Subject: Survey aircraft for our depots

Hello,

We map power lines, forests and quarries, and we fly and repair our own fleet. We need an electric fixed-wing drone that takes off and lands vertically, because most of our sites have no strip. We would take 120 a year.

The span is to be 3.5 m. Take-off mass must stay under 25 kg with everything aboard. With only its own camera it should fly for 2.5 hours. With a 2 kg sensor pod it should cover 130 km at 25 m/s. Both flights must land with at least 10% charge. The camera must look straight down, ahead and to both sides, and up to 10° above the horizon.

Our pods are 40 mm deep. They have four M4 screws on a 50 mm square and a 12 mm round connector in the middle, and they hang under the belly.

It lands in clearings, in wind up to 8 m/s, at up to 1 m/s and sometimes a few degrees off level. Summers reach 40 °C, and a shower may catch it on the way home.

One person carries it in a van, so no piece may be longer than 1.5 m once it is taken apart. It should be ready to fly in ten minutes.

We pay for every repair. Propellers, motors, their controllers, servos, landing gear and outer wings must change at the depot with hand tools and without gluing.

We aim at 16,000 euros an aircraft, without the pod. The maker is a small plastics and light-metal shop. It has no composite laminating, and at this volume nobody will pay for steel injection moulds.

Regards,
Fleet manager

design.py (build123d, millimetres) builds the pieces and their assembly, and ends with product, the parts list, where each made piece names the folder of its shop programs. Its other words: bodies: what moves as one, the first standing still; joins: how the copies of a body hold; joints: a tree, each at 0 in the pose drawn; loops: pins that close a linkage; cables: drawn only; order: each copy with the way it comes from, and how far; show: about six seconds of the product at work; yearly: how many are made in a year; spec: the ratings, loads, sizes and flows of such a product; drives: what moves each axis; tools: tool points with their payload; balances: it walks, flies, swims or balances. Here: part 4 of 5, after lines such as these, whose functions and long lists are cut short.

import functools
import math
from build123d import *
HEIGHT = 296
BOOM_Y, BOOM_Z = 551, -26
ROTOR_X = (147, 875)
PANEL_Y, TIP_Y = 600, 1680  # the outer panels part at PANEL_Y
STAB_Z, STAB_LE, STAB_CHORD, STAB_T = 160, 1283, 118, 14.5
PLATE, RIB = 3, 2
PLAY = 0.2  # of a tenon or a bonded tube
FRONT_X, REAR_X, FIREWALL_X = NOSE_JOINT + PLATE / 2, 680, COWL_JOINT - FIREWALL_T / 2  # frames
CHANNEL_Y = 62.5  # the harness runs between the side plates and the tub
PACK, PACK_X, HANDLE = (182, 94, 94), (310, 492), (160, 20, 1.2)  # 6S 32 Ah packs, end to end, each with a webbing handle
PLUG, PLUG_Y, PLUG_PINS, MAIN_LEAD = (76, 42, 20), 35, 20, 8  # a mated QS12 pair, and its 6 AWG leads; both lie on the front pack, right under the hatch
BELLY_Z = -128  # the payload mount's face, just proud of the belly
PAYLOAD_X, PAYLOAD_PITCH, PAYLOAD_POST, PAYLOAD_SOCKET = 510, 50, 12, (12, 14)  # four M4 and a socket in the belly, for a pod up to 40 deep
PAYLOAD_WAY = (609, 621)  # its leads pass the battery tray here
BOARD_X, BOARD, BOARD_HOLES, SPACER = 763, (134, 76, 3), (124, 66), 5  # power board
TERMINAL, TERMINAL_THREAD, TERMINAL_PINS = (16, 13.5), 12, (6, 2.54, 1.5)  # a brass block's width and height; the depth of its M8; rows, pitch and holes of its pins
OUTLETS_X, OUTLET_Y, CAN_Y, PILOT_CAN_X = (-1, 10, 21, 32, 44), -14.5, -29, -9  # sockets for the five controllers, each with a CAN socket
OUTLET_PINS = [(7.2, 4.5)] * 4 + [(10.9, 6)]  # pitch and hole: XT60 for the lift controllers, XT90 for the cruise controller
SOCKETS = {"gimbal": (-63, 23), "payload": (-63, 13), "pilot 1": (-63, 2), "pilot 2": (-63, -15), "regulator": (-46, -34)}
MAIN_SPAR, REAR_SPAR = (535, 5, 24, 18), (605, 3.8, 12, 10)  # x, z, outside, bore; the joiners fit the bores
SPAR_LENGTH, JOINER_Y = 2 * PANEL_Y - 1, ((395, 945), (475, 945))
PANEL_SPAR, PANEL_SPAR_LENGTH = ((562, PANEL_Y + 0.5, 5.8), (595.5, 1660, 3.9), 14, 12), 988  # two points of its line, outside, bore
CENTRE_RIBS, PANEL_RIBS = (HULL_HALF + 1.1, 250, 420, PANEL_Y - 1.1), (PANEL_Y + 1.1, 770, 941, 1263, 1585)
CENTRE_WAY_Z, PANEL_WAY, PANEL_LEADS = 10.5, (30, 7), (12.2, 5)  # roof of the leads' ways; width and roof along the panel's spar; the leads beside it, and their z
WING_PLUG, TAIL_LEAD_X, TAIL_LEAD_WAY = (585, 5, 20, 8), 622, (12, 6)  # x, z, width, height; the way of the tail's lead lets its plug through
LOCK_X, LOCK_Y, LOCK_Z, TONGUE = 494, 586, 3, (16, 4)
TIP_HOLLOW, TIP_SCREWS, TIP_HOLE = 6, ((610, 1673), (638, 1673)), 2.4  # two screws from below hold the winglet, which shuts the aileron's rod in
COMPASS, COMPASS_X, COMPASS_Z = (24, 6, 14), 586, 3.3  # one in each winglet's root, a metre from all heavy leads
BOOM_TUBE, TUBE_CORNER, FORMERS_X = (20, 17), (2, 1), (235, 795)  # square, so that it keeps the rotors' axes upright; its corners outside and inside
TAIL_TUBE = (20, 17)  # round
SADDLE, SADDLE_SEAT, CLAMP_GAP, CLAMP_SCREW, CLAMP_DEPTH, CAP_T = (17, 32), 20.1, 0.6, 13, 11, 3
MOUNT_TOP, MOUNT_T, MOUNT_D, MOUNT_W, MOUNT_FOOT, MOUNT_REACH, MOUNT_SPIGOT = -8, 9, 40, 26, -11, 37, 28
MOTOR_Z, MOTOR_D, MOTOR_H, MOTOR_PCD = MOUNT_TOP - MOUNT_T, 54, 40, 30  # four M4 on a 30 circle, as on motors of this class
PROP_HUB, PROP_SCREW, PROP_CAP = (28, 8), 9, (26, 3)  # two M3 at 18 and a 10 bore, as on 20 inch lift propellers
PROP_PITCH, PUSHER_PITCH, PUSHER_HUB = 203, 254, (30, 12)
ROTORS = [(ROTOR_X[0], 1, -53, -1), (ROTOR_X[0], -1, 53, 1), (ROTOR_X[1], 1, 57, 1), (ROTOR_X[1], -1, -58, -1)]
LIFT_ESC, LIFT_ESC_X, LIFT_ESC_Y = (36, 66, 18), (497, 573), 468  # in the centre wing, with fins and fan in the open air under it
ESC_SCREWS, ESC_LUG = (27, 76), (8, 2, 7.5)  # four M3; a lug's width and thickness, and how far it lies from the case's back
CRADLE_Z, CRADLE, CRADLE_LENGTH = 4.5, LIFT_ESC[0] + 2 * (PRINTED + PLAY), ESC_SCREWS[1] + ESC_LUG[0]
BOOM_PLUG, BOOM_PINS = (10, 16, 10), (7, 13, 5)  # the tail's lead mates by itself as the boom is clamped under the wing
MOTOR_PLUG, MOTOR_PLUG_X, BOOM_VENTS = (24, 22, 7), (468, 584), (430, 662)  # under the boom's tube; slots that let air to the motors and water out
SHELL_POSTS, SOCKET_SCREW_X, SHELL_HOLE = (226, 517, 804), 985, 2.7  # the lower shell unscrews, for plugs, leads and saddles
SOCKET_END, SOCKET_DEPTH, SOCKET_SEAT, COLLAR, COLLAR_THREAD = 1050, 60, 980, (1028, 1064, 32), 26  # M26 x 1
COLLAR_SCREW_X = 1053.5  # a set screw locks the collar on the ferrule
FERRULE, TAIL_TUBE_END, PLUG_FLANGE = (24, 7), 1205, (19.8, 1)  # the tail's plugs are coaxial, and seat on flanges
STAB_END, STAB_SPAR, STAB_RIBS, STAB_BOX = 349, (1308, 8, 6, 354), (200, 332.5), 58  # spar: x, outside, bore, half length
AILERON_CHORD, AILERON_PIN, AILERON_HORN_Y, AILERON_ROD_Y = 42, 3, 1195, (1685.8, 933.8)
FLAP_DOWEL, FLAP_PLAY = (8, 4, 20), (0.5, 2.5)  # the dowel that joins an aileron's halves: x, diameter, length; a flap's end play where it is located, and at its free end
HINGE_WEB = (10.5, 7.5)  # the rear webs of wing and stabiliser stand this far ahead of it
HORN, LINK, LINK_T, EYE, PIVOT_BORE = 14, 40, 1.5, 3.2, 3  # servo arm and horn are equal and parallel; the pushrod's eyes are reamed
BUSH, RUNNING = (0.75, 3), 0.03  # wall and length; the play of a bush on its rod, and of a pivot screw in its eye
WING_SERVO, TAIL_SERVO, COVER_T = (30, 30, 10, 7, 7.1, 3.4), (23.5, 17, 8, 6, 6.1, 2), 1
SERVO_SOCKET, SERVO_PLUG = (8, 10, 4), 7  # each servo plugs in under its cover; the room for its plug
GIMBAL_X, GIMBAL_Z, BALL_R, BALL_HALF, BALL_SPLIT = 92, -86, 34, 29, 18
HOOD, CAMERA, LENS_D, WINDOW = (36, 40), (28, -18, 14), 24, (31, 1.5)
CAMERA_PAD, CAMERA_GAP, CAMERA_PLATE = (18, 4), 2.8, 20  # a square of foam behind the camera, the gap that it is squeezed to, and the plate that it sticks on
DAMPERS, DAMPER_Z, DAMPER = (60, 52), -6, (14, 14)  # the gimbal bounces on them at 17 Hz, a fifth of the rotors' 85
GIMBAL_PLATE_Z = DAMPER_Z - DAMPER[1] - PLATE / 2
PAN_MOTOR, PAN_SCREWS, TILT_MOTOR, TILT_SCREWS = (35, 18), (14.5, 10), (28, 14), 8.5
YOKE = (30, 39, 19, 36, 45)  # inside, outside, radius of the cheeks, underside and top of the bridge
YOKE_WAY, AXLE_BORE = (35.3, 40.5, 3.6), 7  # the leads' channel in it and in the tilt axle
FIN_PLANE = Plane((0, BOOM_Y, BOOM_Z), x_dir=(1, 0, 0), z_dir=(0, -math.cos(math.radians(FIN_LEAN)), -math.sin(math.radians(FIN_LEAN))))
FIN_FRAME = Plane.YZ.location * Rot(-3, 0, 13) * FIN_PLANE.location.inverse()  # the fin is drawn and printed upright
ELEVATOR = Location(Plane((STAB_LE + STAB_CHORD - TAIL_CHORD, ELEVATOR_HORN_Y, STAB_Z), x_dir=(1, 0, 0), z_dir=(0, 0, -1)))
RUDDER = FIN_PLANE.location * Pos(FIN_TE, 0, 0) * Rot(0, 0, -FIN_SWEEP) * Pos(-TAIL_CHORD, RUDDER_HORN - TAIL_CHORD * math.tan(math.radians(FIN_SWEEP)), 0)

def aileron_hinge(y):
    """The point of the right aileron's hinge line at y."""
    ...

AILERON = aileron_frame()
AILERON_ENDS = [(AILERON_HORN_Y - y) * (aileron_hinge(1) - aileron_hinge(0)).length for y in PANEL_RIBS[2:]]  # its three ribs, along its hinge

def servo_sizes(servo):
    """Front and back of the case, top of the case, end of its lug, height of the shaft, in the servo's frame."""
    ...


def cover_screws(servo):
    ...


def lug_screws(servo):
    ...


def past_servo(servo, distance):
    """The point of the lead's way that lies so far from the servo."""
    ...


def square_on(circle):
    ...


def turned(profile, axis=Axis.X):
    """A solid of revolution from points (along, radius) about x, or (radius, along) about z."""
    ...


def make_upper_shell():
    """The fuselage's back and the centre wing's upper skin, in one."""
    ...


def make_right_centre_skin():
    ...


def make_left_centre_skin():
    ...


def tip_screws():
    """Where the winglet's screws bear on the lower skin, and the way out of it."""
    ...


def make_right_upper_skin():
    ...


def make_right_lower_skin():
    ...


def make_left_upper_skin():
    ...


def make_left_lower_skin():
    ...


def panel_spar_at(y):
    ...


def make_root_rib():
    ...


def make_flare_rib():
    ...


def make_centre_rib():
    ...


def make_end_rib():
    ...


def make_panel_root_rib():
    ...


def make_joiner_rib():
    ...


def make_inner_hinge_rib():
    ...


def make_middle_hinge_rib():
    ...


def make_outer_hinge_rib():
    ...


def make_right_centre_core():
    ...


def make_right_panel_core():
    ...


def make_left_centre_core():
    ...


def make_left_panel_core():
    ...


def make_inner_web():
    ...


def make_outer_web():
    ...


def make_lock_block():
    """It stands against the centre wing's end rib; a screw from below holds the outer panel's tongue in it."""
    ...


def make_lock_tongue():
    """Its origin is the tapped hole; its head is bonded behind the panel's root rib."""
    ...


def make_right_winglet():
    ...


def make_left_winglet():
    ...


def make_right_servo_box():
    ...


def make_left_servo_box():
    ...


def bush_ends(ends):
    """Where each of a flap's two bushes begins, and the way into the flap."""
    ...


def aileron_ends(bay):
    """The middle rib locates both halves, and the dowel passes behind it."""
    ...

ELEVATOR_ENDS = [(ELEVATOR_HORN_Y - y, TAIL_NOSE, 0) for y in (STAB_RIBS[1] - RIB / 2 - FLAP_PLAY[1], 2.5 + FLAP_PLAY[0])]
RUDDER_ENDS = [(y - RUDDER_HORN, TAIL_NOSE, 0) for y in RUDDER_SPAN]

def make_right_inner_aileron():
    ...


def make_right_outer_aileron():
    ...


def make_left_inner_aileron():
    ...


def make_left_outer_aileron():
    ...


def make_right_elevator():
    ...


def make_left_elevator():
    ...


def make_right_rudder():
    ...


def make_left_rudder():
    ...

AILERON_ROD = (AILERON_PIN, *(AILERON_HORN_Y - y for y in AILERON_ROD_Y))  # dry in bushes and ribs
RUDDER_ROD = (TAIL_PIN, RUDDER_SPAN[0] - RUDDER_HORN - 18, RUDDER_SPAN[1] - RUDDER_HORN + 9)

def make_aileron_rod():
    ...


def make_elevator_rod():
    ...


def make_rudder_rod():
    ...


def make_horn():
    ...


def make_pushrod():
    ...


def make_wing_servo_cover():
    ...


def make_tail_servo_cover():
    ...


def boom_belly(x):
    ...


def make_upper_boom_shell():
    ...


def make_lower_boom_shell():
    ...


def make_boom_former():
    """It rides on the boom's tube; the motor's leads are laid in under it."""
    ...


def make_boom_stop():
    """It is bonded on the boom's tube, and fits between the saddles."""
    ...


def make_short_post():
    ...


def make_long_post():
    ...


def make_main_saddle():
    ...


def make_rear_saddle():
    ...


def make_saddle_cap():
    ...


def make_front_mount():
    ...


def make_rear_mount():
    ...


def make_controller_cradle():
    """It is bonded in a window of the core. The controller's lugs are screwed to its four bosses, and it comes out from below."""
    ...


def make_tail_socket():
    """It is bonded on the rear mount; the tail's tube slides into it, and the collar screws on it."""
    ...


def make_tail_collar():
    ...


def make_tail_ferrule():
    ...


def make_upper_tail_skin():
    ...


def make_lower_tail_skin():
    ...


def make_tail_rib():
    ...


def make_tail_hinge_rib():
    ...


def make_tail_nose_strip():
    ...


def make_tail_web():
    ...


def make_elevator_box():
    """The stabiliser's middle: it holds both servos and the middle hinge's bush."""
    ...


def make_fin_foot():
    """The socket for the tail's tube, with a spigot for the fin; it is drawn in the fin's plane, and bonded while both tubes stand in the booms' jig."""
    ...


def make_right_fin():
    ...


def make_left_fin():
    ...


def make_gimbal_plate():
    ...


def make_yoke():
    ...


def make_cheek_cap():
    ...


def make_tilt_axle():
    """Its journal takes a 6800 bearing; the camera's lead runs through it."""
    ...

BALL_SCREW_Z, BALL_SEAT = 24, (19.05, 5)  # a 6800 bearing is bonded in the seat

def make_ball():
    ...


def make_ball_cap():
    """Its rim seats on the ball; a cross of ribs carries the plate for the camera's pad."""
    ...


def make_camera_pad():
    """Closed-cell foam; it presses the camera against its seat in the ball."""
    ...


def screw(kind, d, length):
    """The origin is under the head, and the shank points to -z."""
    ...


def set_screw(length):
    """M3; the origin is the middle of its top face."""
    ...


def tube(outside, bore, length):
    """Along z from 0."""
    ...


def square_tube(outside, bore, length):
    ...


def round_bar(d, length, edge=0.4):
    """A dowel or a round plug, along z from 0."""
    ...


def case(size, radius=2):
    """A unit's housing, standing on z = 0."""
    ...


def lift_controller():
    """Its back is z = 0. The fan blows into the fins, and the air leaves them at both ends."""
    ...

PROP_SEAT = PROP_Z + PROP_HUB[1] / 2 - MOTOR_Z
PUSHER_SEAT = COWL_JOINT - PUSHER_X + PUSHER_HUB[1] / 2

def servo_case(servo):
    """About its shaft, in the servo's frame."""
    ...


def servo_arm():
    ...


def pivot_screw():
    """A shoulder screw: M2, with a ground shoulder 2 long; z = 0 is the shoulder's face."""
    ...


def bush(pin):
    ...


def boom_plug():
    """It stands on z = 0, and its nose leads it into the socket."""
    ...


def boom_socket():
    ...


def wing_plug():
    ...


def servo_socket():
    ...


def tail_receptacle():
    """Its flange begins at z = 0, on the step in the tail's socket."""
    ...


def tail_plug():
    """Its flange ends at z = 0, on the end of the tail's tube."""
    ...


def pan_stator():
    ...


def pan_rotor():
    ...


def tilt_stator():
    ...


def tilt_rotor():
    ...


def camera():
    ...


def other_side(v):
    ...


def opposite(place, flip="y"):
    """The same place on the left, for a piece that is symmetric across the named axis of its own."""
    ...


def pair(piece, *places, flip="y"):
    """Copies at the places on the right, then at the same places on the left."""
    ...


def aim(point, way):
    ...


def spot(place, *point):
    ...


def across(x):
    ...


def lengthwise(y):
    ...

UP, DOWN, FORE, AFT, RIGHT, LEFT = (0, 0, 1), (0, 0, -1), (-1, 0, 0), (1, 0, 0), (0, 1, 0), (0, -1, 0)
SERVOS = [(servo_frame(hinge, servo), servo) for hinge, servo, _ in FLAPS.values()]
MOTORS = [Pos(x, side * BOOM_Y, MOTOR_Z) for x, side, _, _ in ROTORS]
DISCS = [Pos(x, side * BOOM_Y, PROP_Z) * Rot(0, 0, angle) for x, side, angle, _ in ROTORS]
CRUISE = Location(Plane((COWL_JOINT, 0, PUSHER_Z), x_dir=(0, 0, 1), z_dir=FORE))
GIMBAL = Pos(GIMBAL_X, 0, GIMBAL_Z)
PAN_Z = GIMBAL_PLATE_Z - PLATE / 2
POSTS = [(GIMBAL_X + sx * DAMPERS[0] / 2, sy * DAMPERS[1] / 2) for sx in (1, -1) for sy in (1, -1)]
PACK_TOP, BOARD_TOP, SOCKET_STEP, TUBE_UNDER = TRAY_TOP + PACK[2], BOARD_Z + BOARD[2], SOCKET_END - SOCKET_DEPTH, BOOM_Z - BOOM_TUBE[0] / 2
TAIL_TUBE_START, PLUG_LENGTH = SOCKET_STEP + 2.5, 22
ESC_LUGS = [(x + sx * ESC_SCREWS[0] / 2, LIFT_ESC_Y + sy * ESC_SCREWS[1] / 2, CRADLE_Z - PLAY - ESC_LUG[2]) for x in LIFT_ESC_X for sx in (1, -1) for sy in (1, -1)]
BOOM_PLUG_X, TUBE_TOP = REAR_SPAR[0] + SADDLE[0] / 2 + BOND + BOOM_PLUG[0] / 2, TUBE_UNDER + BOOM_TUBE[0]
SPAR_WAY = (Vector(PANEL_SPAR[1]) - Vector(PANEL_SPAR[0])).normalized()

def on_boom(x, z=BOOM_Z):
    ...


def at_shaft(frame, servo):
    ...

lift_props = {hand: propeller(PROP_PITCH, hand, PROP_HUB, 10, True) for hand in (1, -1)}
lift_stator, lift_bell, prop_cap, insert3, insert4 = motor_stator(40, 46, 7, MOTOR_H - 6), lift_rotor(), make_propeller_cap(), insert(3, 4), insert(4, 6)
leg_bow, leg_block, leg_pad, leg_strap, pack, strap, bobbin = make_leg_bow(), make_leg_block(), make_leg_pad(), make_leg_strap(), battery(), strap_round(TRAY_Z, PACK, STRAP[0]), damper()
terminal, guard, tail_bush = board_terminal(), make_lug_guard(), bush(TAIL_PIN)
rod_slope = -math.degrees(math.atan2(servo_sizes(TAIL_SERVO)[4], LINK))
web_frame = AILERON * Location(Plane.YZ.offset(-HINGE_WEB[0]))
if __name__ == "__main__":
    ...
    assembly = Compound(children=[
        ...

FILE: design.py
        aim((MAIN_SPAR[0], -SPAR_LENGTH / 2, MAIN_SPAR[1]), RIGHT) * tube(*MAIN_SPAR[2:], SPAR_LENGTH),  # Main spar-1
        aim((REAR_SPAR[0], -SPAR_LENGTH / 2, REAR_SPAR[1]), RIGHT) * tube(*REAR_SPAR[2:], SPAR_LENGTH),  # Rear spar-1
        *pair(make_root_rib(), lengthwise(CENTRE_RIBS[0]), flip="z"),  # Root rib
        *pair(make_flare_rib(), lengthwise(CENTRE_RIBS[1]), flip="z"),  # Flare rib
        *pair(make_centre_rib(), lengthwise(CENTRE_RIBS[2]), flip="z"),  # Centre rib
        *pair(make_end_rib(), lengthwise(CENTRE_RIBS[3]), flip="z"),  # End rib
        Pos() * make_upper_shell(),  # Upper shell-1
        Pos() * make_right_centre_skin(),  # Right centre skin-1
        Pos() * make_left_centre_skin(),  # Left centre skin-1
        Pos() * make_right_centre_core(),  # Right centre core-1
        Pos() * make_left_centre_core(),  # Left centre core-1
        *pair(make_lock_block(), Pos(LOCK_X, LOCK_Y, LOCK_Z)),  # Lock block
        *pair(make_lock_tongue(), Pos(LOCK_X, LOCK_Y, LOCK_Z), flip="x"),  # Lock tongue
        *pair(screw("ISO7380", 4, 8), aim((LOCK_X, LOCK_Y, LOCK_Z - 5), DOWN)),  # Lock screw
        *pair(wing_plug(), lengthwise(PANEL_Y - 6.1) * Pos(*WING_PLUG[:2]), flip="z"),  # Wing socket
        *pair(wing_plug(), lengthwise(PANEL_Y + 6.1) * Pos(*WING_PLUG[:2]), flip="z"),  # Wing plug
        *pair(tube(MAIN_SPAR[3] - 0.1, 14, JOINER_Y[0][1] - JOINER_Y[0][0]), aim((MAIN_SPAR[0], JOINER_Y[0][0], MAIN_SPAR[1]), RIGHT)),  # Main joiner
        *pair(tube(REAR_SPAR[3] - 0.1, 8, JOINER_Y[1][1] - JOINER_Y[1][0]), aim((REAR_SPAR[0], JOINER_Y[1][0], REAR_SPAR[1]), RIGHT)),  # Rear joiner
        *pair(tube(*PANEL_SPAR[2:], PANEL_SPAR_LENGTH), aim(PANEL_SPAR[0], SPAR_WAY)),  # Panel spar
        *pair(make_panel_root_rib(), lengthwise(PANEL_RIBS[0]), flip="z"),  # Panel root rib
        *pair(make_joiner_rib(), lengthwise(PANEL_RIBS[1]), flip="z"),  # Joiner rib
        *pair(make_inner_hinge_rib(), lengthwise(PANEL_RIBS[2]), flip="z"),  # Inner hinge rib
        *pair(make_middle_hinge_rib(), lengthwise(PANEL_RIBS[3]), flip="z"),  # Middle hinge rib
        *pair(make_outer_hinge_rib(), lengthwise(PANEL_RIBS[4]), flip="z"),  # Outer hinge rib
        *pair(make_inner_web(), web_frame, flip="z"),  # Inner web
        *pair(make_outer_web(), web_frame, flip="z"),  # Outer web
        Pos() * make_right_upper_skin(),  # Right upper skin-1
        Pos() * make_right_lower_skin(),  # Right lower skin-1
        Pos() * make_left_upper_skin(),  # Left upper skin-1
        Pos() * make_left_lower_skin(),  # Left lower skin-1
        Pos() * make_right_panel_core(),  # Right panel core-1
        Pos() * make_left_panel_core(),  # Left panel core-1
        Pos() * make_right_winglet(),  # Right winglet-1
        Pos() * make_left_winglet(),  # Left winglet-1
        *pair(screw("TAPPING", 2.2, 6.5), *[aim(*place) for place in tip_screws()]),  # Winglet screw
        *pair(case(COMPASS, 1), lengthwise(TIP_Y + TIP_HOLLOW) * Pos(COMPASS_X, COMPASS_Z), flip="x"),  # Compass
        Pos() * make_right_servo_box(),  # Right servo box-1
        Pos() * make_left_servo_box(),  # Left servo box-1
        AILERON * make_right_inner_aileron(),  # Right inner aileron-1
        AILERON * make_right_outer_aileron(),  # Right outer aileron-1
        opposite(AILERON) * make_left_inner_aileron(),  # Left inner aileron-1
        opposite(AILERON) * make_left_outer_aileron(),  # Left outer aileron-1
        *pair(round_bar(*FLAP_DOWEL[1:]), AILERON * aim((FLAP_DOWEL[0], AILERON_ENDS[1] - FLAP_DOWEL[2] / 2, 0.2 * aileron_hinge(PANEL_RIBS[3]).Z), RIGHT)),  # Aileron dowel
        *pair(make_aileron_rod(), AILERON * Pos(0, sum(AILERON_ROD[1:]) / 2, 0)),  # Aileron rod
        *pair(bush(AILERON_PIN), *[AILERON * aim(*end) for bay in (0, 1) for end in bush_ends(aileron_ends(bay))]),  # Aileron bush
        *pair(servo_case(WING_SERVO), at_shaft(*SERVOS[0]), flip="z"),  # Wing servo
        *pair(servo_arm(), at_shaft(*SERVOS[0]), flip="x"),  # Wing servo arm
        *pair(make_wing_servo_cover(), SERVOS[0][0] * Pos(0, 0, WING_SERVO[4] - COVER_T / 2), flip="z"),  # Wing servo cover
        *pair(servo_case(TAIL_SERVO), *[at_shaft(*s) for s in SERVOS[1:]], flip="z"),  # Tail servo
        *pair(servo_arm(), *[at_shaft(*s) for s in SERVOS[1:]], flip="x"),  # Tail servo arm
        *pair(make_tail_servo_cover(), *[frame * Pos(0, 0, servo[4] - COVER_T / 2) for frame, servo in SERVOS[1:]], flip="z"),  # Tail servo cover
        *pair(screw("ISO7045", 2, 6), *[frame * Pos(x, y, servo[4]) for frame, servo in SERVOS for x, y in lug_screws(servo)]),  # Servo screw
        *pair(screw("TAPPING", 2.2, 6.5), *[frame * Pos(x, y, servo[4]) for frame, servo in SERVOS for x, y in cover_screws(servo)]),  # Cover screw
        *pair(servo_socket(), *[frame * Pos(past_servo(servo, SERVO_PLUG + SERVO_SOCKET[1] / 2)) for frame, servo in SERVOS]),  # Servo socket
        *pair(make_horn(), *[frame * Rot(90, 0, 0) for frame, _ in SERVOS], flip="z"),  # Horn
        *pair(make_pushrod(), *[frame * Pos(-LINK / 2, 2, HORN + servo_sizes(servo)[4] / 2) * Rot(90, 0, rod_slope) for frame, servo in SERVOS], flip="z"),  # Pushrod
        *pair(pivot_screw(), *[place * Pos(0, 1, HORN) * Rot(-90, 0, 0) for s in SERVOS for place in (at_shaft(*s), s[0])]),  # Pivot screw
        *pair(make_main_saddle(), on_boom(MAIN_SPAR[0])),  # Main saddle

        *pair(make_rear_saddle(), on_boom(REAR_SPAR[0])),  # Rear saddle
        *pair(make_saddle_cap(), *[on_boom(spar[0], TUBE_UNDER - CAP_T) for spar in (MAIN_SPAR, REAR_SPAR)]),  # Saddle cap
        *pair(screw("ISO7380", 3, 12), *[aim((spar[0], BOOM_Y + y, TUBE_UNDER - CAP_T), DOWN) for spar in (MAIN_SPAR, REAR_SPAR) for y in (CLAMP_SCREW, -CLAMP_SCREW)]),  # Clamp screw
        *pair(square_tube(*BOOM_TUBE, ROTOR_X[1] - ROTOR_X[0] - 2 * MOUNT_REACH), aim((ROTOR_X[0] + MOUNT_REACH, BOOM_Y, BOOM_Z), AFT)),  # Boom tube
        *pair(make_boom_former(), *[across(x) * Pos(BOOM_Y, BOOM_Z) for x in FORMERS_X], flip="x"),  # Boom former
        *pair(make_boom_stop(), on_boom((MAIN_SPAR[0] + REAR_SPAR[0]) / 2, TUBE_TOP + RIB / 2)),  # Boom stop
        *pair(boom_plug(), on_boom(BOOM_PLUG_X, TUBE_TOP)),  # Boom plug
        *pair(boom_socket(), on_boom(BOOM_PLUG_X, TUBE_TOP + BOOM_PLUG[2])),  # Boom socket
        *pair(make_upper_boom_shell(), on_boom(0, 0)),  # Upper boom shell
        *pair(make_lower_boom_shell(), on_boom(0, 0)),  # Lower boom shell
        *pair(make_short_post(), *[on_boom(x) for x in SHELL_POSTS[::2]]),  # Short post
        *pair(make_long_post(), on_boom(SHELL_POSTS[1])),  # Long post
        *pair(screw("TAPPING", 2.2, 6.5), *[aim((x, BOOM_Y, boom_belly(x)), DOWN) for x in SHELL_POSTS]),  # Shell screw
        *pair(screw("ISO7380", 2.5, 4), aim((SOCKET_SCREW_X, BOOM_Y, boom_belly(SOCKET_SCREW_X)), DOWN)),  # Socket screw
        *pair(make_front_mount(), on_boom(ROTOR_X[0])),  # Front mount
        *pair(make_rear_mount(), on_boom(ROTOR_X[1])),  # Rear mount
        *pair(make_controller_cradle(), *[Pos(x, LIFT_ESC_Y, CRADLE_Z) for x in LIFT_ESC_X]),  # Controller cradle
        *pair(lift_controller(), *[Pos(x, LIFT_ESC_Y, CRADLE_Z - PLAY) * Rot(180, 0, 0) for x in LIFT_ESC_X]),  # Lift controller
        *pair(insert3, *[aim(lug, DOWN) for lug in ESC_LUGS]),  # Cradle insert
        *pair(screw("ISO7380", 3, 8), *[aim(lug, DOWN) * Pos(0, 0, ESC_LUG[1]) for lug in ESC_LUGS]),  # Controller screw
        *pair(case(MOTOR_PLUG), *[on_boom(x, TUBE_UNDER) * Rot(180, 0, 0) for x in MOTOR_PLUG_X]),  # Motor plug
        *[place * lift_stator for place in MOTORS],  # Lift stator
        *[place * Rot(0, 0, r[2]) * lift_bell for place, r in zip(MOTORS, ROTORS)],  # Lift rotor
        *[place * Pos(x, y, MOUNT_T) * screw("ISO7380", 4, 14) for place in MOTORS for x, y in square_on(MOTOR_PCD)],  # Lift motor screw
        *[place * lift_props[-1] for place, r in zip(DISCS, ROTORS) if r[3] < 0],  # Clockwise propeller
        *[place * lift_props[1] for place, r in zip(DISCS, ROTORS) if r[3] > 0],  # Counterclockwise propeller
        *[place * Pos(0, 0, -PROP_HUB[1] / 2 - PROP_CAP[1]) * prop_cap for place in DISCS],  # Propeller cap
        *[place * aim((x, 0, -PROP_HUB[1] / 2 - PROP_CAP[1]), DOWN) * screw("ISO4762", 3, 16) for place in DISCS for x in (PROP_SCREW, -PROP_SCREW)],  # Propeller screw
        *pair(make_tail_socket(), on_boom(0)),  # Tail socket
        *pair(make_tail_collar(), on_boom(0)),  # Tail collar
        *pair(set_screw(4), aim((COLLAR_SCREW_X, BOOM_Y, BOOM_Z - COLLAR[2] / 2), DOWN)),  # Collar screw
        *pair(make_tail_ferrule(), on_boom(SOCKET_END)),  # Tail ferrule
        *pair(tube(*TAIL_TUBE, TAIL_TUBE_END - TAIL_TUBE_START), aim((TAIL_TUBE_START, BOOM_Y, BOOM_Z), AFT)),  # Tail tube
        *pair(tail_receptacle(), aim((SOCKET_STEP, BOOM_Y, BOOM_Z), AFT)),  # Tail receptacle
        *pair(tail_plug(), aim((TAIL_TUBE_START, BOOM_Y, BOOM_Z), AFT)),  # Tail plug
        *pair(make_fin_foot(), FIN_PLANE.location, flip="z"),  # Fin foot
        FIN_FRAME.inverse() * make_right_fin(),  # Right fin-1
        opposite(FIN_FRAME.inverse()) * make_left_fin(),  # Left fin-1
        RUDDER * make_right_rudder(),  # Right rudder-1
        opposite(RUDDER) * make_left_rudder(),  # Left rudder-1
        *pair(make_rudder_rod(), RUDDER * Pos(0, sum(RUDDER_ROD[1:]) / 2, 0)),  # Rudder rod
        Pos() * make_upper_tail_skin(),  # Upper tail skin-1
        Pos() * make_lower_tail_skin(),  # Lower tail skin-1
        aim((STAB_SPAR[0], -STAB_SPAR[3], STAB_Z), RIGHT) * tube(*STAB_SPAR[1:3], 2 * STAB_SPAR[3]),  # Tail spar-1
        Pos() * make_elevator_box(),  # Elevator box-1
        *pair(make_tail_nose_strip(), Pos(0, (STAB_RIBS[1] - RIB / 2) / 2, 0)),  # Tail nose strip
        *pair(make_tail_rib(), lengthwise(STAB_RIBS[0]), flip="z"),  # Tail rib
        *pair(make_tail_hinge_rib(), lengthwise(STAB_RIBS[1]), flip="z"),  # Tail hinge rib
        *pair(make_tail_web(), across(ELEVATOR.position.X - HINGE_WEB[1]) * Pos((STAB_BOX + STAB_RIBS[1] - RIB / 2) / 2, STAB_Z), flip="z"),  # Tail web
        ELEVATOR * make_right_elevator(),  # Right elevator-1
        opposite(ELEVATOR) * make_left_elevator(),  # Left elevator-1
        Pos(ELEVATOR.position.X, 0, STAB_Z) * make_elevator_rod(),  # Elevator rod-1
        *pair(tail_bush, *[frame * aim(*end) for frame, ends in ((ELEVATOR, ELEVATOR_ENDS), (RUDDER, RUDDER_ENDS)) for end in bush_ends(ends)]),  # Tail bush
        aim((ELEVATOR.position.X, -BUSH[1] / 2, STAB_Z), RIGHT) * tail_bush,  # Tail bush-9
        *[aim((x, y, DAMPER_Z), DOWN) * insert3 for x, y in POSTS],  # Damper insert
        *[Pos(x, y, DAMPER_Z) * bobbin for x, y in POSTS],  # Damper
        Pos(GIMBAL_X, 0, GIMBAL_PLATE_Z) * make_gimbal_plate(),  # Gimbal plate-1
        *[aim((x, y, PAN_Z), DOWN) * screw("ISO4762", 3, 6) for x, y in POSTS],  # Damper screw
        Pos(GIMBAL_X, 0, PAN_Z) * pan_stator(),  # Pan stator-1
        Pos(GIMBAL_X, 0, PAN_Z) * pan_rotor(),  # Pan rotor-1
        *[Pos(GIMBAL_X, 0, PAN_Z + PLATE) * Rot(0, 0, a) * Pos(PAN_SCREWS[0], 0, 0) * screw("ISO4762", 2.5, 6) for a in range(0, 360, 90)],  # Pan motor screw
        Pos(GIMBAL_X, 0, PAN_Z + PLATE) * turned([(2.54, 0), (11, 0), (11, 2.4), (6.2, 2.4), (6.2, 16), (0, 16), (0, 10), (2.54, 10)], Axis.Z),  # Slip ring-1
        Pos(GIMBAL_X, 0, PAN_Z + PLATE) * turned([(0, 9.8), (2.5, 9.8), (2.5, -19.4), (0, -19.4)], Axis.Z),  # Slip ring rotor-1
        GIMBAL * make_yoke(),  # Yoke-1
        *[GIMBAL * aim((x, 0, YOKE[4] - 5), DOWN) * screw("ISO4762", 2.5, 8) for x in (PAN_SCREWS[1], -PAN_SCREWS[1])],  # Yoke screw
        GIMBAL * Pos(0, YOKE[0], 0) * Rot(-90, 0, 0) * tilt_stator(),  # Tilt stator-1
        GIMBAL * Pos(0, YOKE[0], 0) * Rot(-90, 0, 0) * tilt_rotor(),  # Tilt rotor-1
        *[GIMBAL * aim((x, YOKE[0] + 5, 0), RIGHT) * screw("ISO4762", 2, 8) for x in (TILT_SCREWS, -TILT_SCREWS)],  # Tilt motor screw
        GIMBAL * Pos(0, -BALL_HALF - 4, 0) * Rot(0, 0, 90) * make_tilt_axle(),  # Tilt axle-1
        GIMBAL * aim((0, -BALL_HALF - 4, 0), RIGHT) * tube(AXLE_BORE - 0.05, 6, 9),  # Axle grommet-1
        GIMBAL * aim((0, -BALL_HALF, 0), RIGHT) * tube(12.9, 10, 5),  # Bearing inner ring-1
        GIMBAL * aim((0, -BALL_HALF, 0), RIGHT) * tube(19, 13, 5),  # Bearing outer ring-1
        GIMBAL * aim((0, 1.2 - YOKE[1], 0), LEFT) * make_cheek_cap(),  # Cheek cap-1
        GIMBAL * make_ball(),  # Ball-1
        GIMBAL * make_ball_cap(),  # Ball cap-1
        GIMBAL * aim((CAMERA[2] + CAMERA_GAP, 0, 0), FORE) * make_camera_pad(),  # Camera pad-1
        *[GIMBAL * aim((BALL_SPLIT + 2.5, 0, z), AFT) * screw("TAPPING", 2.2, 9.5) for z in (BALL_SCREW_Z, -BALL_SCREW_Z)],  # Cap screw
        GIMBAL * camera(),  # Camera-1
        GIMBAL * aim((1 - HOOD[1], 0, 0), AFT) * turned([(0, 0), (WINDOW[0] / 2, 0), (WINDOW[0] / 2, WINDOW[1]), (0, WINDOW[1])], Axis.Z),  # Window-1
    ])
    assembly.locate(Pos(0, 0, HEIGHT))


# ---------------------------------------------------------------- the product
def at(point):
    x, y, z = Vector(point)
    return [round(x, 3), round(y, 3), round(z + HEIGHT, 3)]


def toward(way):
    return [round(v, 5) for v in Vector(way).normalized()]


def copies(name, *numbers):
    return [f"{name}-{n}" for n in numbers]


def every(name, count):
    return copies(name, *range(1, count + 1))


def put(names, way=None, travel=40, **more):
    return {"put": [names] if isinstance(names, str) else names, **({"from": toward(way), "travel": travel} if way else {}), **more}


def cradle_fixings(name, *cradles):
    return [f"{name}-{4 * i - k}" for i in cradles for k in range(4)]


def glued(first, *others):
    return [[first, other, "glue"] for other in others]


def made(names, material, finish, **more):
    return {name: {"folder": name.lower().replace(" ", "_"), "material": material, "finish": finish, **more} for name in names}


def handed(*names):
    return [f"{side} {name}" for name in names for side in ("Right", "Left")]


def bought(name, grams, finish="black plastic", **more):
    return {"bought": name, "grams": grams, "finish": finish, **more}


def carbon(outside, bore, length, kind="tube"):
    area = (outside ** 2 - bore ** 2) * (1 if "square" in kind else math.pi / 4)
    return bought(f"carbon fibre {kind} {outside} x {bore} x {length}", round(area * length * 0.00155), "#1c1c1e plastic", material="carbon fibre")


def thread(d, start, end, male=False):
    return {"male": male, "d": d, "pitch": {2: 0.4, 2.5: 0.45, 3: 0.5, 4: 0.7, 8: 1.25, COLLAR_THREAD: 1}[d], "from": [round(v, 3) for v in start], "to": [round(v, 3) for v in end]}


def cable(d, corners, finish="black rubber", body="airframe"):
    """A lead through its corners, each rounded to a little over three diameters."""
    corners = [Vector(c) for c in corners]
    ways = [(b - a).normalized() for a, b in zip(corners, corners[1:])]
    points = [(corners[0], ways[0])]
    for corner, before, after in zip(corners[1:], ways, ways[1:]):
        half = math.radians(before.get_angle(after)) / 2
        radius = 3.1 * d
        reach = max(radius * math.tan(half), 2)
        points.append((corner - before * reach, before))
        if half > 0.4:
            points.append((corner + (after - before).normalized() * radius * (1 / math.cos(half) - 1), before + after))
        points.append((corner + after * reach, after))
    points.append((corners[-1], ways[-1]))
    return {"d": d, "finish": finish, "through": [[body, at(p), toward(way)] for p, way in points]}


def both_cables(d, corners, finish="black rubber"):
    return [cable(d, corners, finish), cable(d, [other_side(c) for c in corners], finish)]


def cores(leads, *finishes):
    """Each lead as a bundle of single wires, one for each finish."""
    wires, share = [], math.sin(math.pi / len(finishes))
    for lead in leads:
        d = math.floor(10 * lead["d"] * share / (1 + share)) / 10
        for k, finish in enumerate(finishes):
            out, turn, through = Plane((0, 0, 0), z_dir=lead["through"][0][2]).x_dir, 2 * math.pi * k / len(finishes), []
            for body, point, way in lead["through"]:
                out = (out - Vector(way) * out.dot(Vector(way))).normalized()
                place = Vector(point) + (out * math.cos(turn) + out.cross(Vector(way)) * math.sin(turn)) * (lead["d"] - d) / 2
                through.append([body, [round(v, 3) for v in place], way])
            wires.append({"d": d, "finish": finish, "through": through})
    return wires


def pack_leads(side):
    """From the inner end of the front (1) or rear (-1) pack, over the strap, into its half of the plug."""
    start, end, z = PACK_X[side < 0] + side * (PACK[0] / 2 - 6), PACK_X[0] + PLUG[0] / 2, PACK_TOP + PLUG[2] / 2
    return [cable(MAIN_LEAD, [(start, y, PACK_TOP + 1.5), (start - 22, y, z), (end, y, z)], finish) for y, finish in ((side * PLUG_Y + PLUG_PINS / 2, RED), (side * PLUG_Y - PLUG_PINS / 2, RETURN))]


def phase_leads(k):
    """Three phases and the parking sensor's lead: from a lift controller down both sides of the boom's tube to the plug, and from there beside the tube to the motor's base."""
    way, rotor, controller, plug, half = 2 * k - 1, ROTOR_X[k], LIFT_ESC_X[k], MOTOR_PLUG_X[k], MOTOR_PLUG[0] / 2
    level, low, base, leads = CRADLE_Z - 3, TUBE_UNDER - 4.8, MOTOR_Z - 2.7, []
    for n, (side, outer) in enumerate(((-1, 0), (-1, 1), (1, 0), (1, 1))):
        pin, drop, fan = side * (2.75 + 5.5 * outer), plug - way * (half + (21, 17.5)[k] - 3.3 * outer), controller + 3.3 * n - 6.5
        first = [(fan, LIFT_ESC_Y + LIFT_ESC[1] / 2 - BOOM_Y, level), (fan, -39.5, level), (drop, -27, level), (drop, side * 13.6, level), (drop, side * 13.6, low + 0.5), (drop + way * 12, pin, low), (plug - way * half, pin, low)]
        beside, at_base = BOOM_Z - 3.4 - 3.2 * outer, side * (14.7 + 3.2 * outer)
        second = [(plug + way * half, pin, low), (plug + way * 36, pin, low), (plug + way * (66 - 12 * outer), side * 13, TUBE_UNDER - 2.2), (plug + way * (96 - 12 * outer), side * 11.7, beside),
                  (rotor - way * (68 - 8 * outer), side * 11.7, beside), (rotor - way * (46 - 4 * outer), side * (14.7 + 1.6 * outer), base - 4 * outer), (rotor - way * 31, at_base, base),
                  (rotor - way * math.sqrt(20 ** 2 - at_base ** 2), at_base, base)]
        leads += [lead for corners in (first, second) for lead in both_cables(3, [Vector(c) + Vector(0, BOOM_Y, 0) for c in corners])]
    return leads


def supply(outlet, corners):
    """A controller's plus, minus and CAN pair, which gather over their sockets on the power board."""
    x, pitch = BOARD_X + OUTLETS_X[outlet], OUTLET_PINS[outlet][0]
    wires = cores([cable(6, [(x, OUTLET_Y, BOARD_TOP + 20), (x, OUTLET_Y, HARNESS_Z), *corners])], RED, RETURN, ORANGE)
    for wire, y in zip(wires, (OUTLET_Y + pitch / 2, OUTLET_Y - pitch / 2, CAN_Y)):
        wire["through"].insert(0, ["airframe", at((x, y, BOARD_TOP)), list(UP)])
    return wires


def lift_supply(k, side):
    """Across under the avionics tray, along the side channel, and out through the wing."""
    outlet, x, z, level = 2 * k + (side < 0), LIFT_ESC_X[k], (-55, HARNESS_Z)[k], CRADLE_Z - 1
    corners = [(BOARD_X + OUTLETS_X[outlet], 58, HARNESS_Z), (REAR_X + 40, CHANNEL_Y - 2, z), (x, CHANNEL_Y - 2, z), (x, 58, level), (x, CENTRE_RIBS[2] + 1, level), (x, CENTRE_RIBS[2] + 6, level - 2), (x, LIFT_ESC_Y - LIFT_ESC[1] / 2, level - 2)]
    return supply(outlet, [c if side > 0 else other_side(c) for c in corners])


def from_socket(name, *corners):
    """Corners that rise from a socket of the power board to the level of the next."""
    x, y = SOCKETS[name]
    return [(BOARD_X + x, y, BOARD_TOP), (BOARD_X + x, y, corners[0][2]), *corners]


PAYLOAD_LEAD_X = PAYLOAD_WAY[1] - 3


def to_payload(y, ahead=0):
    """Down through the battery tray, and forward under it to the socket."""
    z = BELLY_Z + PAYLOAD_SOCKET[1] - 3
    return [(PAYLOAD_LEAD_X + ahead, y, z), (PAYLOAD_X + PAYLOAD_SOCKET[0] / 2, y, z)]


def beside_spar(side, *ys):
    return [(panel_spar_at(y).X + side * PANEL_LEADS[0], y, PANEL_LEADS[1]) for y in ys]


def to_servo(k):
    """The last two corners of a lead to a servo's socket."""
    frame, servo = SERVOS[k]
    return [spot(frame, *past_servo(servo, SERVO_PLUG + SERVO_SOCKET[1] + more)) for more in (11, 0)]


def gimbal_cable(corners, body):
    return cable(2, [spot(GIMBAL, *c) for c in corners], body=body)


WHITE, BLACK, ANODISED = "#d6d6d4 paint", "#18181a plastic", "#18181a anodised"
RED, RETURN, ORANGE, YELLOW = "#b02018 rubber", "black rubber", "#e07818 rubber", "#e0c018 rubber"
FORMED = ["Upper shell", "Tub", "Upper boom shell", "Lower boom shell", "Upper tail skin", "Lower tail skin", *handed("centre skin", "upper skin", "lower skin")]
ROUTED = ["Front frame", "Rear frame", "Firewall", "Side plate", "Cheek", "Battery tray", "Power shelf", "Avionics tray", "Gimbal plate", "Root rib", "Flare rib", "Centre rib", "End rib", "Panel root rib",
          "Joiner rib", "Inner hinge rib", "Middle hinge rib", "Outer hinge rib", "Inner web", "Outer web", "Boom former", "Boom stop", "Tail rib", "Tail hinge rib", "Tail web"]
LIFT_MOTOR = "brushless outrunner motor 54 x 40, 200 rpm/V, 12S, 2.2 kW peak, with parking sensor"
CRUISE_MOTOR = "brushless outrunner motor 50 x 62, long shaft, 200 rpm/V, 12S, 2.4 kW peak, with parking sensor"
WING_SERVO_NAME, TAIL_SERVO_NAME = "digital wing servo 10 mm, metal gears, 7.4 V, 1 N m, with arm", "digital wing servo 8 mm, metal gears, 7.4 V, 0.5 N m, with arm"
PAN_NAME, TILT_NAME = "gimbal motor 3518, hollow shaft, 12 V, with magnetic encoder", "gimbal motor 2814, 12 V, with magnetic encoder"
SLIP_RING = "capsule slip ring 12.4 mm, 18 ways, 2 A"
PIECES = {
    **made(FORMED, "PC", WHITE),
    **made(["Nose"], "PA12", WHITE, inside="#3a3850 paint"),
    **made(["Cowl", "Front hatch", "Rear hatch", "Fin foot", *handed("winglet", "fin", "inner aileron", "outer aileron", "elevator", "rudder")], "PA12", WHITE),
    **made(["Front hatch frame", "Rear hatch frame", "Leg block", "Lock block", "Controller cradle", "Short post", "Long post", "Elevator box", "Hatch post", "Pack stop", "Pack rail", "Payload mount", "Tail nose strip", "Lug guard",
            *handed("servo box", "front seam strip", "rear seam strip")], "PA12", "light grey plastic"),
    **made(["Yoke", "Cheek cap", "Ball", "Ball cap"], "PA12", "#202022 paint"),
    **made(ROUTED, "phenolic laminate", "#2a2a2c plastic"),
    **made(["Front mount", "Rear mount"], "aluminium 7075-T6", "aluminium"),
    **made(["Main saddle", "Rear saddle", "Saddle cap", "Tail socket", "Tail ferrule", "Tilt axle", "Lock tongue", "Horn", "Pushrod"], "aluminium 6061-T6", "aluminium"),
    **made(["Tail collar", "Spinner", "Pitot", "Propeller cap"], "aluminium 6061-T6", ANODISED),
    **made(["Leg bow", "Leg strap"], "spring steel", "#b4b4b2 paint"),
    **made(["Wing servo cover", "Tail servo cover"], "aluminium 6061-T6", WHITE),
    **made(["Aileron rod", "Elevator rod", "Rudder rod"], "stainless steel 304", "stainless steel"),
    **made(["Autopilot pad", "Pack pad", "Rail pad", "Side pad", "Camera pad", "Front hatch seal", "Rear hatch seal"], "foam", "dark grey foam"),
    **made(handed("centre core", "panel core"), "foam", "white foam"),
    **made(["Leg pad"], "rubber", "black rubber"),
    **made(["Power board"], "FR4", "green"),
    "Main spar": carbon(*MAIN_SPAR[2:], SPAR_LENGTH, "tube, half its plies at 45 degrees,"), "Rear spar": carbon(*REAR_SPAR[2:], SPAR_LENGTH), "Main joiner": carbon(17.9, 14, 550), "Rear joiner": carbon(9.9, 8, 470),
    "Panel spar": carbon(*PANEL_SPAR[2:], PANEL_SPAR_LENGTH), "Boom tube": carbon(*BOOM_TUBE, 654, "square tube"), "Tail spar": carbon(*STAB_SPAR[1:3], 708),
    "Tail tube": {**carbon(*TAIL_TUBE, TAIL_TUBE_END - TAIL_TUBE_START, "ground tube"), "finish": WHITE},  # painted only behind its ferrule
    "Battery": bought("lithium polymer battery pack 6S 22.8 V 32 Ah 15 C with protection, thermistor and handle", 3500, "#3c4c74 plastic"),
    "Battery strap": bought("hook-and-loop battery strap 25 x 450, rubber-faced", 14, "black fabric", material="fabric"),
    "Controller strap": bought("hook-and-loop strap 16 x 220, rubber-faced", 4, "black fabric", material="fabric"),
    "Battery plug": bought("anti-spark connector QS12-S, 250 A, 400 A peak, mated pair", 95),
    "Fuse": bought("bolt-down fuse link MEGA 300 A 70 V, M8", 12),
    "Board terminal": bought("brass press-fit terminal M8, 36 pins, 350 A", 25, "tin", material="brass", threads=[thread(8, (0, 0, TERMINAL[1]), (0, 0, TERMINAL[1] - TERMINAL_THREAD))]),
    "Cable lug": bought("insulated ring lug for 6 AWG, M8", 11, "copper"),
    "Motor plug": bought("keyed flat motor connector, 3 pins of 80 A and 3 for signals, mated pair", 9),
    "Compass": bought("three-axis compass sensor 5 V, CAN", 4),
    "Servo regulator": bought("voltage regulator 12S to 7.4 V 10 A", 42, "aluminium"),
    "Autopilot": bought("autopilot 5 V, two supply inputs, triple inertial sensors, 14 PWM outputs, 2 CAN ports", 78, "#d86a1c plastic"),
    "Radio": bought("telemetry and video radio 900 MHz 1 W with antenna", 38, "aluminium"),
    "Receiver": bought("dual-band control receiver 5 V", 6),
    "Satellite antenna": bought("multi-band RTK GNSS antenna with receiver, CAN", 48, "white plastic"),
    "Airspeed sensor": bought("digital differential pressure sensor, CAN", 9),
    "Gimbal controller": bought("two-axis gimbal controller 12 V", 14),
    "Arming button": bought("sealed push button switch 12 mm with lamp", 8, "stainless steel"),
    "Cruise controller": bought("brushless motor controller 6-14S, 80 A, 120 A peak, CAN", 86, "#8a1c1c paint"),
    "Lift controller": bought("brushless motor controller 6-14S, 60 A, 80 A peak, CAN, sealed in a finned case with four lugs and its own 35 mm blower", 92, ANODISED),
    "Lift stator": bought(LIFT_MOTOR, 200, "copper", threads=[thread(4, (x, y, 0), (x, y, -6.5)) for x, y in square_on(MOTOR_PCD)]),
    "Lift rotor": bought(LIFT_MOTOR, 135, ANODISED, threads=[thread(3, (x, 0, PROP_SEAT), (x, 0, PROP_SEAT + 8)) for x in (PROP_SCREW, -PROP_SCREW)]),
    "Cruise stator": bought(CRUISE_MOTOR, 250, "copper", threads=[thread(4, (x, y, 0), (x, y, -6.5)) for x, y in square_on(MOTOR_PCD)]),
    "Cruise rotor": bought(CRUISE_MOTOR, 190, ANODISED, threads=[thread(8, (0, 0, PUSHER_SEAT - PUSHER_HUB[1]), (0, 0, PUSHER_SEAT - 25), True)]),
    "Clockwise propeller": bought("carbon propeller 20 x 8 CW", 48, BLACK, material="carbon fibre"),
    "Counterclockwise propeller": bought("carbon propeller 20 x 8 CCW", 48, BLACK, material="carbon fibre"),
    "Pusher propeller": bought("carbon pusher propeller 20 x 10", 62, BLACK, material="carbon fibre"),
    **{name: bought(model, grams, "#8a1c1c paint", threads=[thread(2, (x + LINK, y, -servo[2] / 2), (x + LINK, y, servo[2] / 2)) for x, y in lug_screws(servo)])
       for name, model, grams, servo in (("Wing servo", WING_SERVO_NAME, 27, WING_SERVO), ("Tail servo", TAIL_SERVO_NAME, 9, TAIL_SERVO))},
    **{name: bought(model, 1.5, "aluminium", threads=[thread(2, (0, -1, HORN), (0, 1, HORN))]) for name, model in (("Wing servo arm", WING_SERVO_NAME), ("Tail servo arm", TAIL_SERVO_NAME))},
    "Pivot screw": bought("precision shoulder screw M2, shoulder 2.97 x 2", 0.4, "stainless steel", threads=[thread(2, (0, 0, 0), (0, 0, -2.5), True)]),
    "Aileron bush": bought("polymer plain bush 3 x 4.5 x 3", 0.04, "dark grey plastic"), "Tail bush": bought("polymer plain bush 2 x 3.5 x 3", 0.03, "dark grey plastic"),
    "Boom socket": bought("keyed blind-mate socket, 4 pins, floating contacts", 2), "Boom plug": bought("keyed blind-mate plug, 4 pins", 2),
    "Wing socket": bought("keyed panel socket, 7 pins", 3), "Wing plug": bought("keyed panel plug, 7 pins", 3), "Servo socket": bought("keyed servo socket, 3 pins", 0.5),
    "Nose socket": bought("keyed round panel socket 12 mm, 12 pins", 3), "Nose plug": bought("keyed round panel plug 12 mm, 12 pins", 3),
    "Payload socket": bought("sealed keyed round socket 12 mm, 6 pins, with cap", 5),
    "Tail receptacle": bought("coaxial ring-contact socket, 4 poles", 6), "Tail plug": bought("coaxial ring-contact plug, 4 poles", 6),
    "Axle grommet": bought("nylon cable bush 7 x 6 x 9", 0.1, "white plastic"),
    "Spacer": bought("nylon spacer 6 x 3.2 x 5", 0.2, "white plastic"),
    "Standoff": bought("aluminium hex standoff M3 x 45", 2.3, "aluminium", threads=[thread(3, (0, 0, 0), (0, 0, 45))]),
    "Damper": bought("hollow silicone rubber ball mount 14 x 14, 0.8 N/mm, M3 male and female", 2, "black rubber", threads=[thread(3, (0, 0, 0), (0, 0, 4), True), thread(3, (0, 0, -DAMPER[1]), (0, 0, 4 - DAMPER[1]))]),
    "Pan stator": bought(PAN_NAME, 30, ANODISED, threads=[thread(2.5, (x, y, 0), (x, y, -4.5)) for r in (PAN_SCREWS[0], -PAN_SCREWS[0]) for x, y in ((r, 0), (0, r))]),
    "Pan rotor": bought(PAN_NAME, 24, ANODISED, threads=[thread(2.5, (x, 0, -PAN_MOTOR[1]), (x, 0, 4.2 - PAN_MOTOR[1])) for x in (PAN_SCREWS[1], -PAN_SCREWS[1])]),
    "Tilt stator": bought(TILT_NAME, 18, ANODISED, threads=[thread(2, (x, 0, 0), (x, 0, -4.5)) for x in (TILT_SCREWS, -TILT_SCREWS)]),
    "Tilt rotor": bought(TILT_NAME, 13, ANODISED),
    "Slip ring": bought(SLIP_RING, 7), "Slip ring rotor": bought(SLIP_RING, 2),
    "Camera": bought("zoom camera module 4K, 12 V, with inertial sensor", 70),
    "Window": bought("coated glass window 31 x 1.5", 3, "clear", material="glass"),
    "Bearing inner ring": {"bought": "BEARING 6800"}, "Bearing outer ring": {"bought": "BEARING 6800"}, "Pusher washer": {"bought": "ISO7089 M8"},
    "Leg nut": {"bought": "ISO10511 M4"}, "Aileron dowel": {"bought": "ISO2338 4x20"},
    "Lug washer": {"bought": "ISO7089 M8"}, "Lug spring washer": {"bought": "DIN137 M8"}, "Cruise motor washer": {"bought": "ISO7089 M4"},
    **{name: {"bought": "INSERT M3x4"} for name in ("Nose insert", "Cowl insert", "Damper insert", "Cradle insert")},
    **{name: {"bought": "INSERT M4x6"} for name in ("Hatch insert", "Payload insert")},
    # Every machine screw has a nylon locking patch, since liquid threadlocker would craze the shells
    **{name: {"bought": size, "finish": "stainless steel"} for name, size in {
        "Leg screw": "ISO7380 M4x20", "Lock screw": "ISO7380 M4x8", "Lift motor screw": "ISO7380 M4x14", "Nose screw": "ISO4762 M3x8", "Cowl screw": "ISO4762 M3x12", "Tray screw": "ISO4762 M3x8",
        "Board screw": "ISO4762 M3x16", "Clamp screw": "ISO7380 M3x12", "Cruise motor screw": "ISO4762 M4x12", "Servo screw": "ISO7045 M2x6", "Cover screw": "TAPPING 2.2x6.5",
        "Damper screw": "ISO4762 M3x6", "Pan motor screw": "ISO4762 M2.5x6", "Yoke screw": "ISO4762 M2.5x8", "Spinner screw": "ISO4026 M3x10",
        "Collar screw": "ISO4026 M3x4", "Shell screw": "TAPPING 2.2x6.5", "Socket screw": "ISO7380 M2.5x4", "Winglet screw": "TAPPING 2.2x6.5", "Lug screw": "ISO7380 M8x14",
        "Controller screw": "ISO7380 M3x8"}.items()},
    **{name: {"bought": size, "finish": "black stainless steel"} for name, size in {"Hatch screw": "ISO7380 M4x10", "Propeller screw": "ISO4762 M3x16", "Tilt motor screw": "ISO4762 M2x8", "Cap screw": "TAPPING 2.2x9.5"}.items()},
}
PIECES["Tail socket"]["threads"] = [thread(COLLAR_THREAD, (COLLAR[0] + 4, 0, 0), (SOCKET_END, 0, 0), True)]
PIECES["Tail collar"]["threads"] = [thread(COLLAR_THREAD, (COLLAR[0], 0, 0), (SOCKET_END + 1, 0, 0))]

bodies, joints, loops, drives, joins, groups, boom_steps = {"airframe": ["Tub-1"]}, [], [], [], [], [], []


def hinge(name, on, moves, members, point, axis, limits=None):
    bodies[moves] = members
    joints.append({"name": name, "type": "hinge", "on": on, "moves": moves, "at": at(point), "axis": toward(axis), **({"range": limits} if limits else {})})


LIFT_NAMES = ["right front rotor", "left front rotor", "right rear rotor", "left rear rotor"]
LIFT_PROPS = ["Clockwise propeller-1", "Counterclockwise propeller-1", "Counterclockwise propeller-2", "Clockwise propeller-2"]
for n, (name, place, rotor, prop) in enumerate(zip(LIFT_NAMES, MOTORS, ROTORS, LIFT_PROPS), 1):
    hinge(name, "airframe", name, [f"Lift rotor-{n}", prop, f"Propeller cap-{n}", *copies("Propeller screw", 2 * n - 1, 2 * n)], place.position, (0, 0, rotor[3]))
    drives.append({"joint": name, "by": [f"Lift stator-{n}", f"Lift rotor-{n}"], "rated": 1.95, "peak": 2.8, "speed": 42000})  # 0.048 N m an ampere, 41 A for good on a 27 stack; a hover at 21.5 kg, with full payload, takes 1.69 N m
hinge("pusher", "airframe", "pusher", ["Cruise rotor-1", "Pusher propeller-1", "Pusher washer-1", "Spinner-1", *every("Spinner screw", 2)], CRUISE.position, FORE)
drives.append({"joint": "pusher", "by": ["Cruise stator-1", "Cruise rotor-1"], "rated": 1.6, "peak": 3.2, "speed": 42000})  # it is longer than the legs, and parks level for take-off and landing
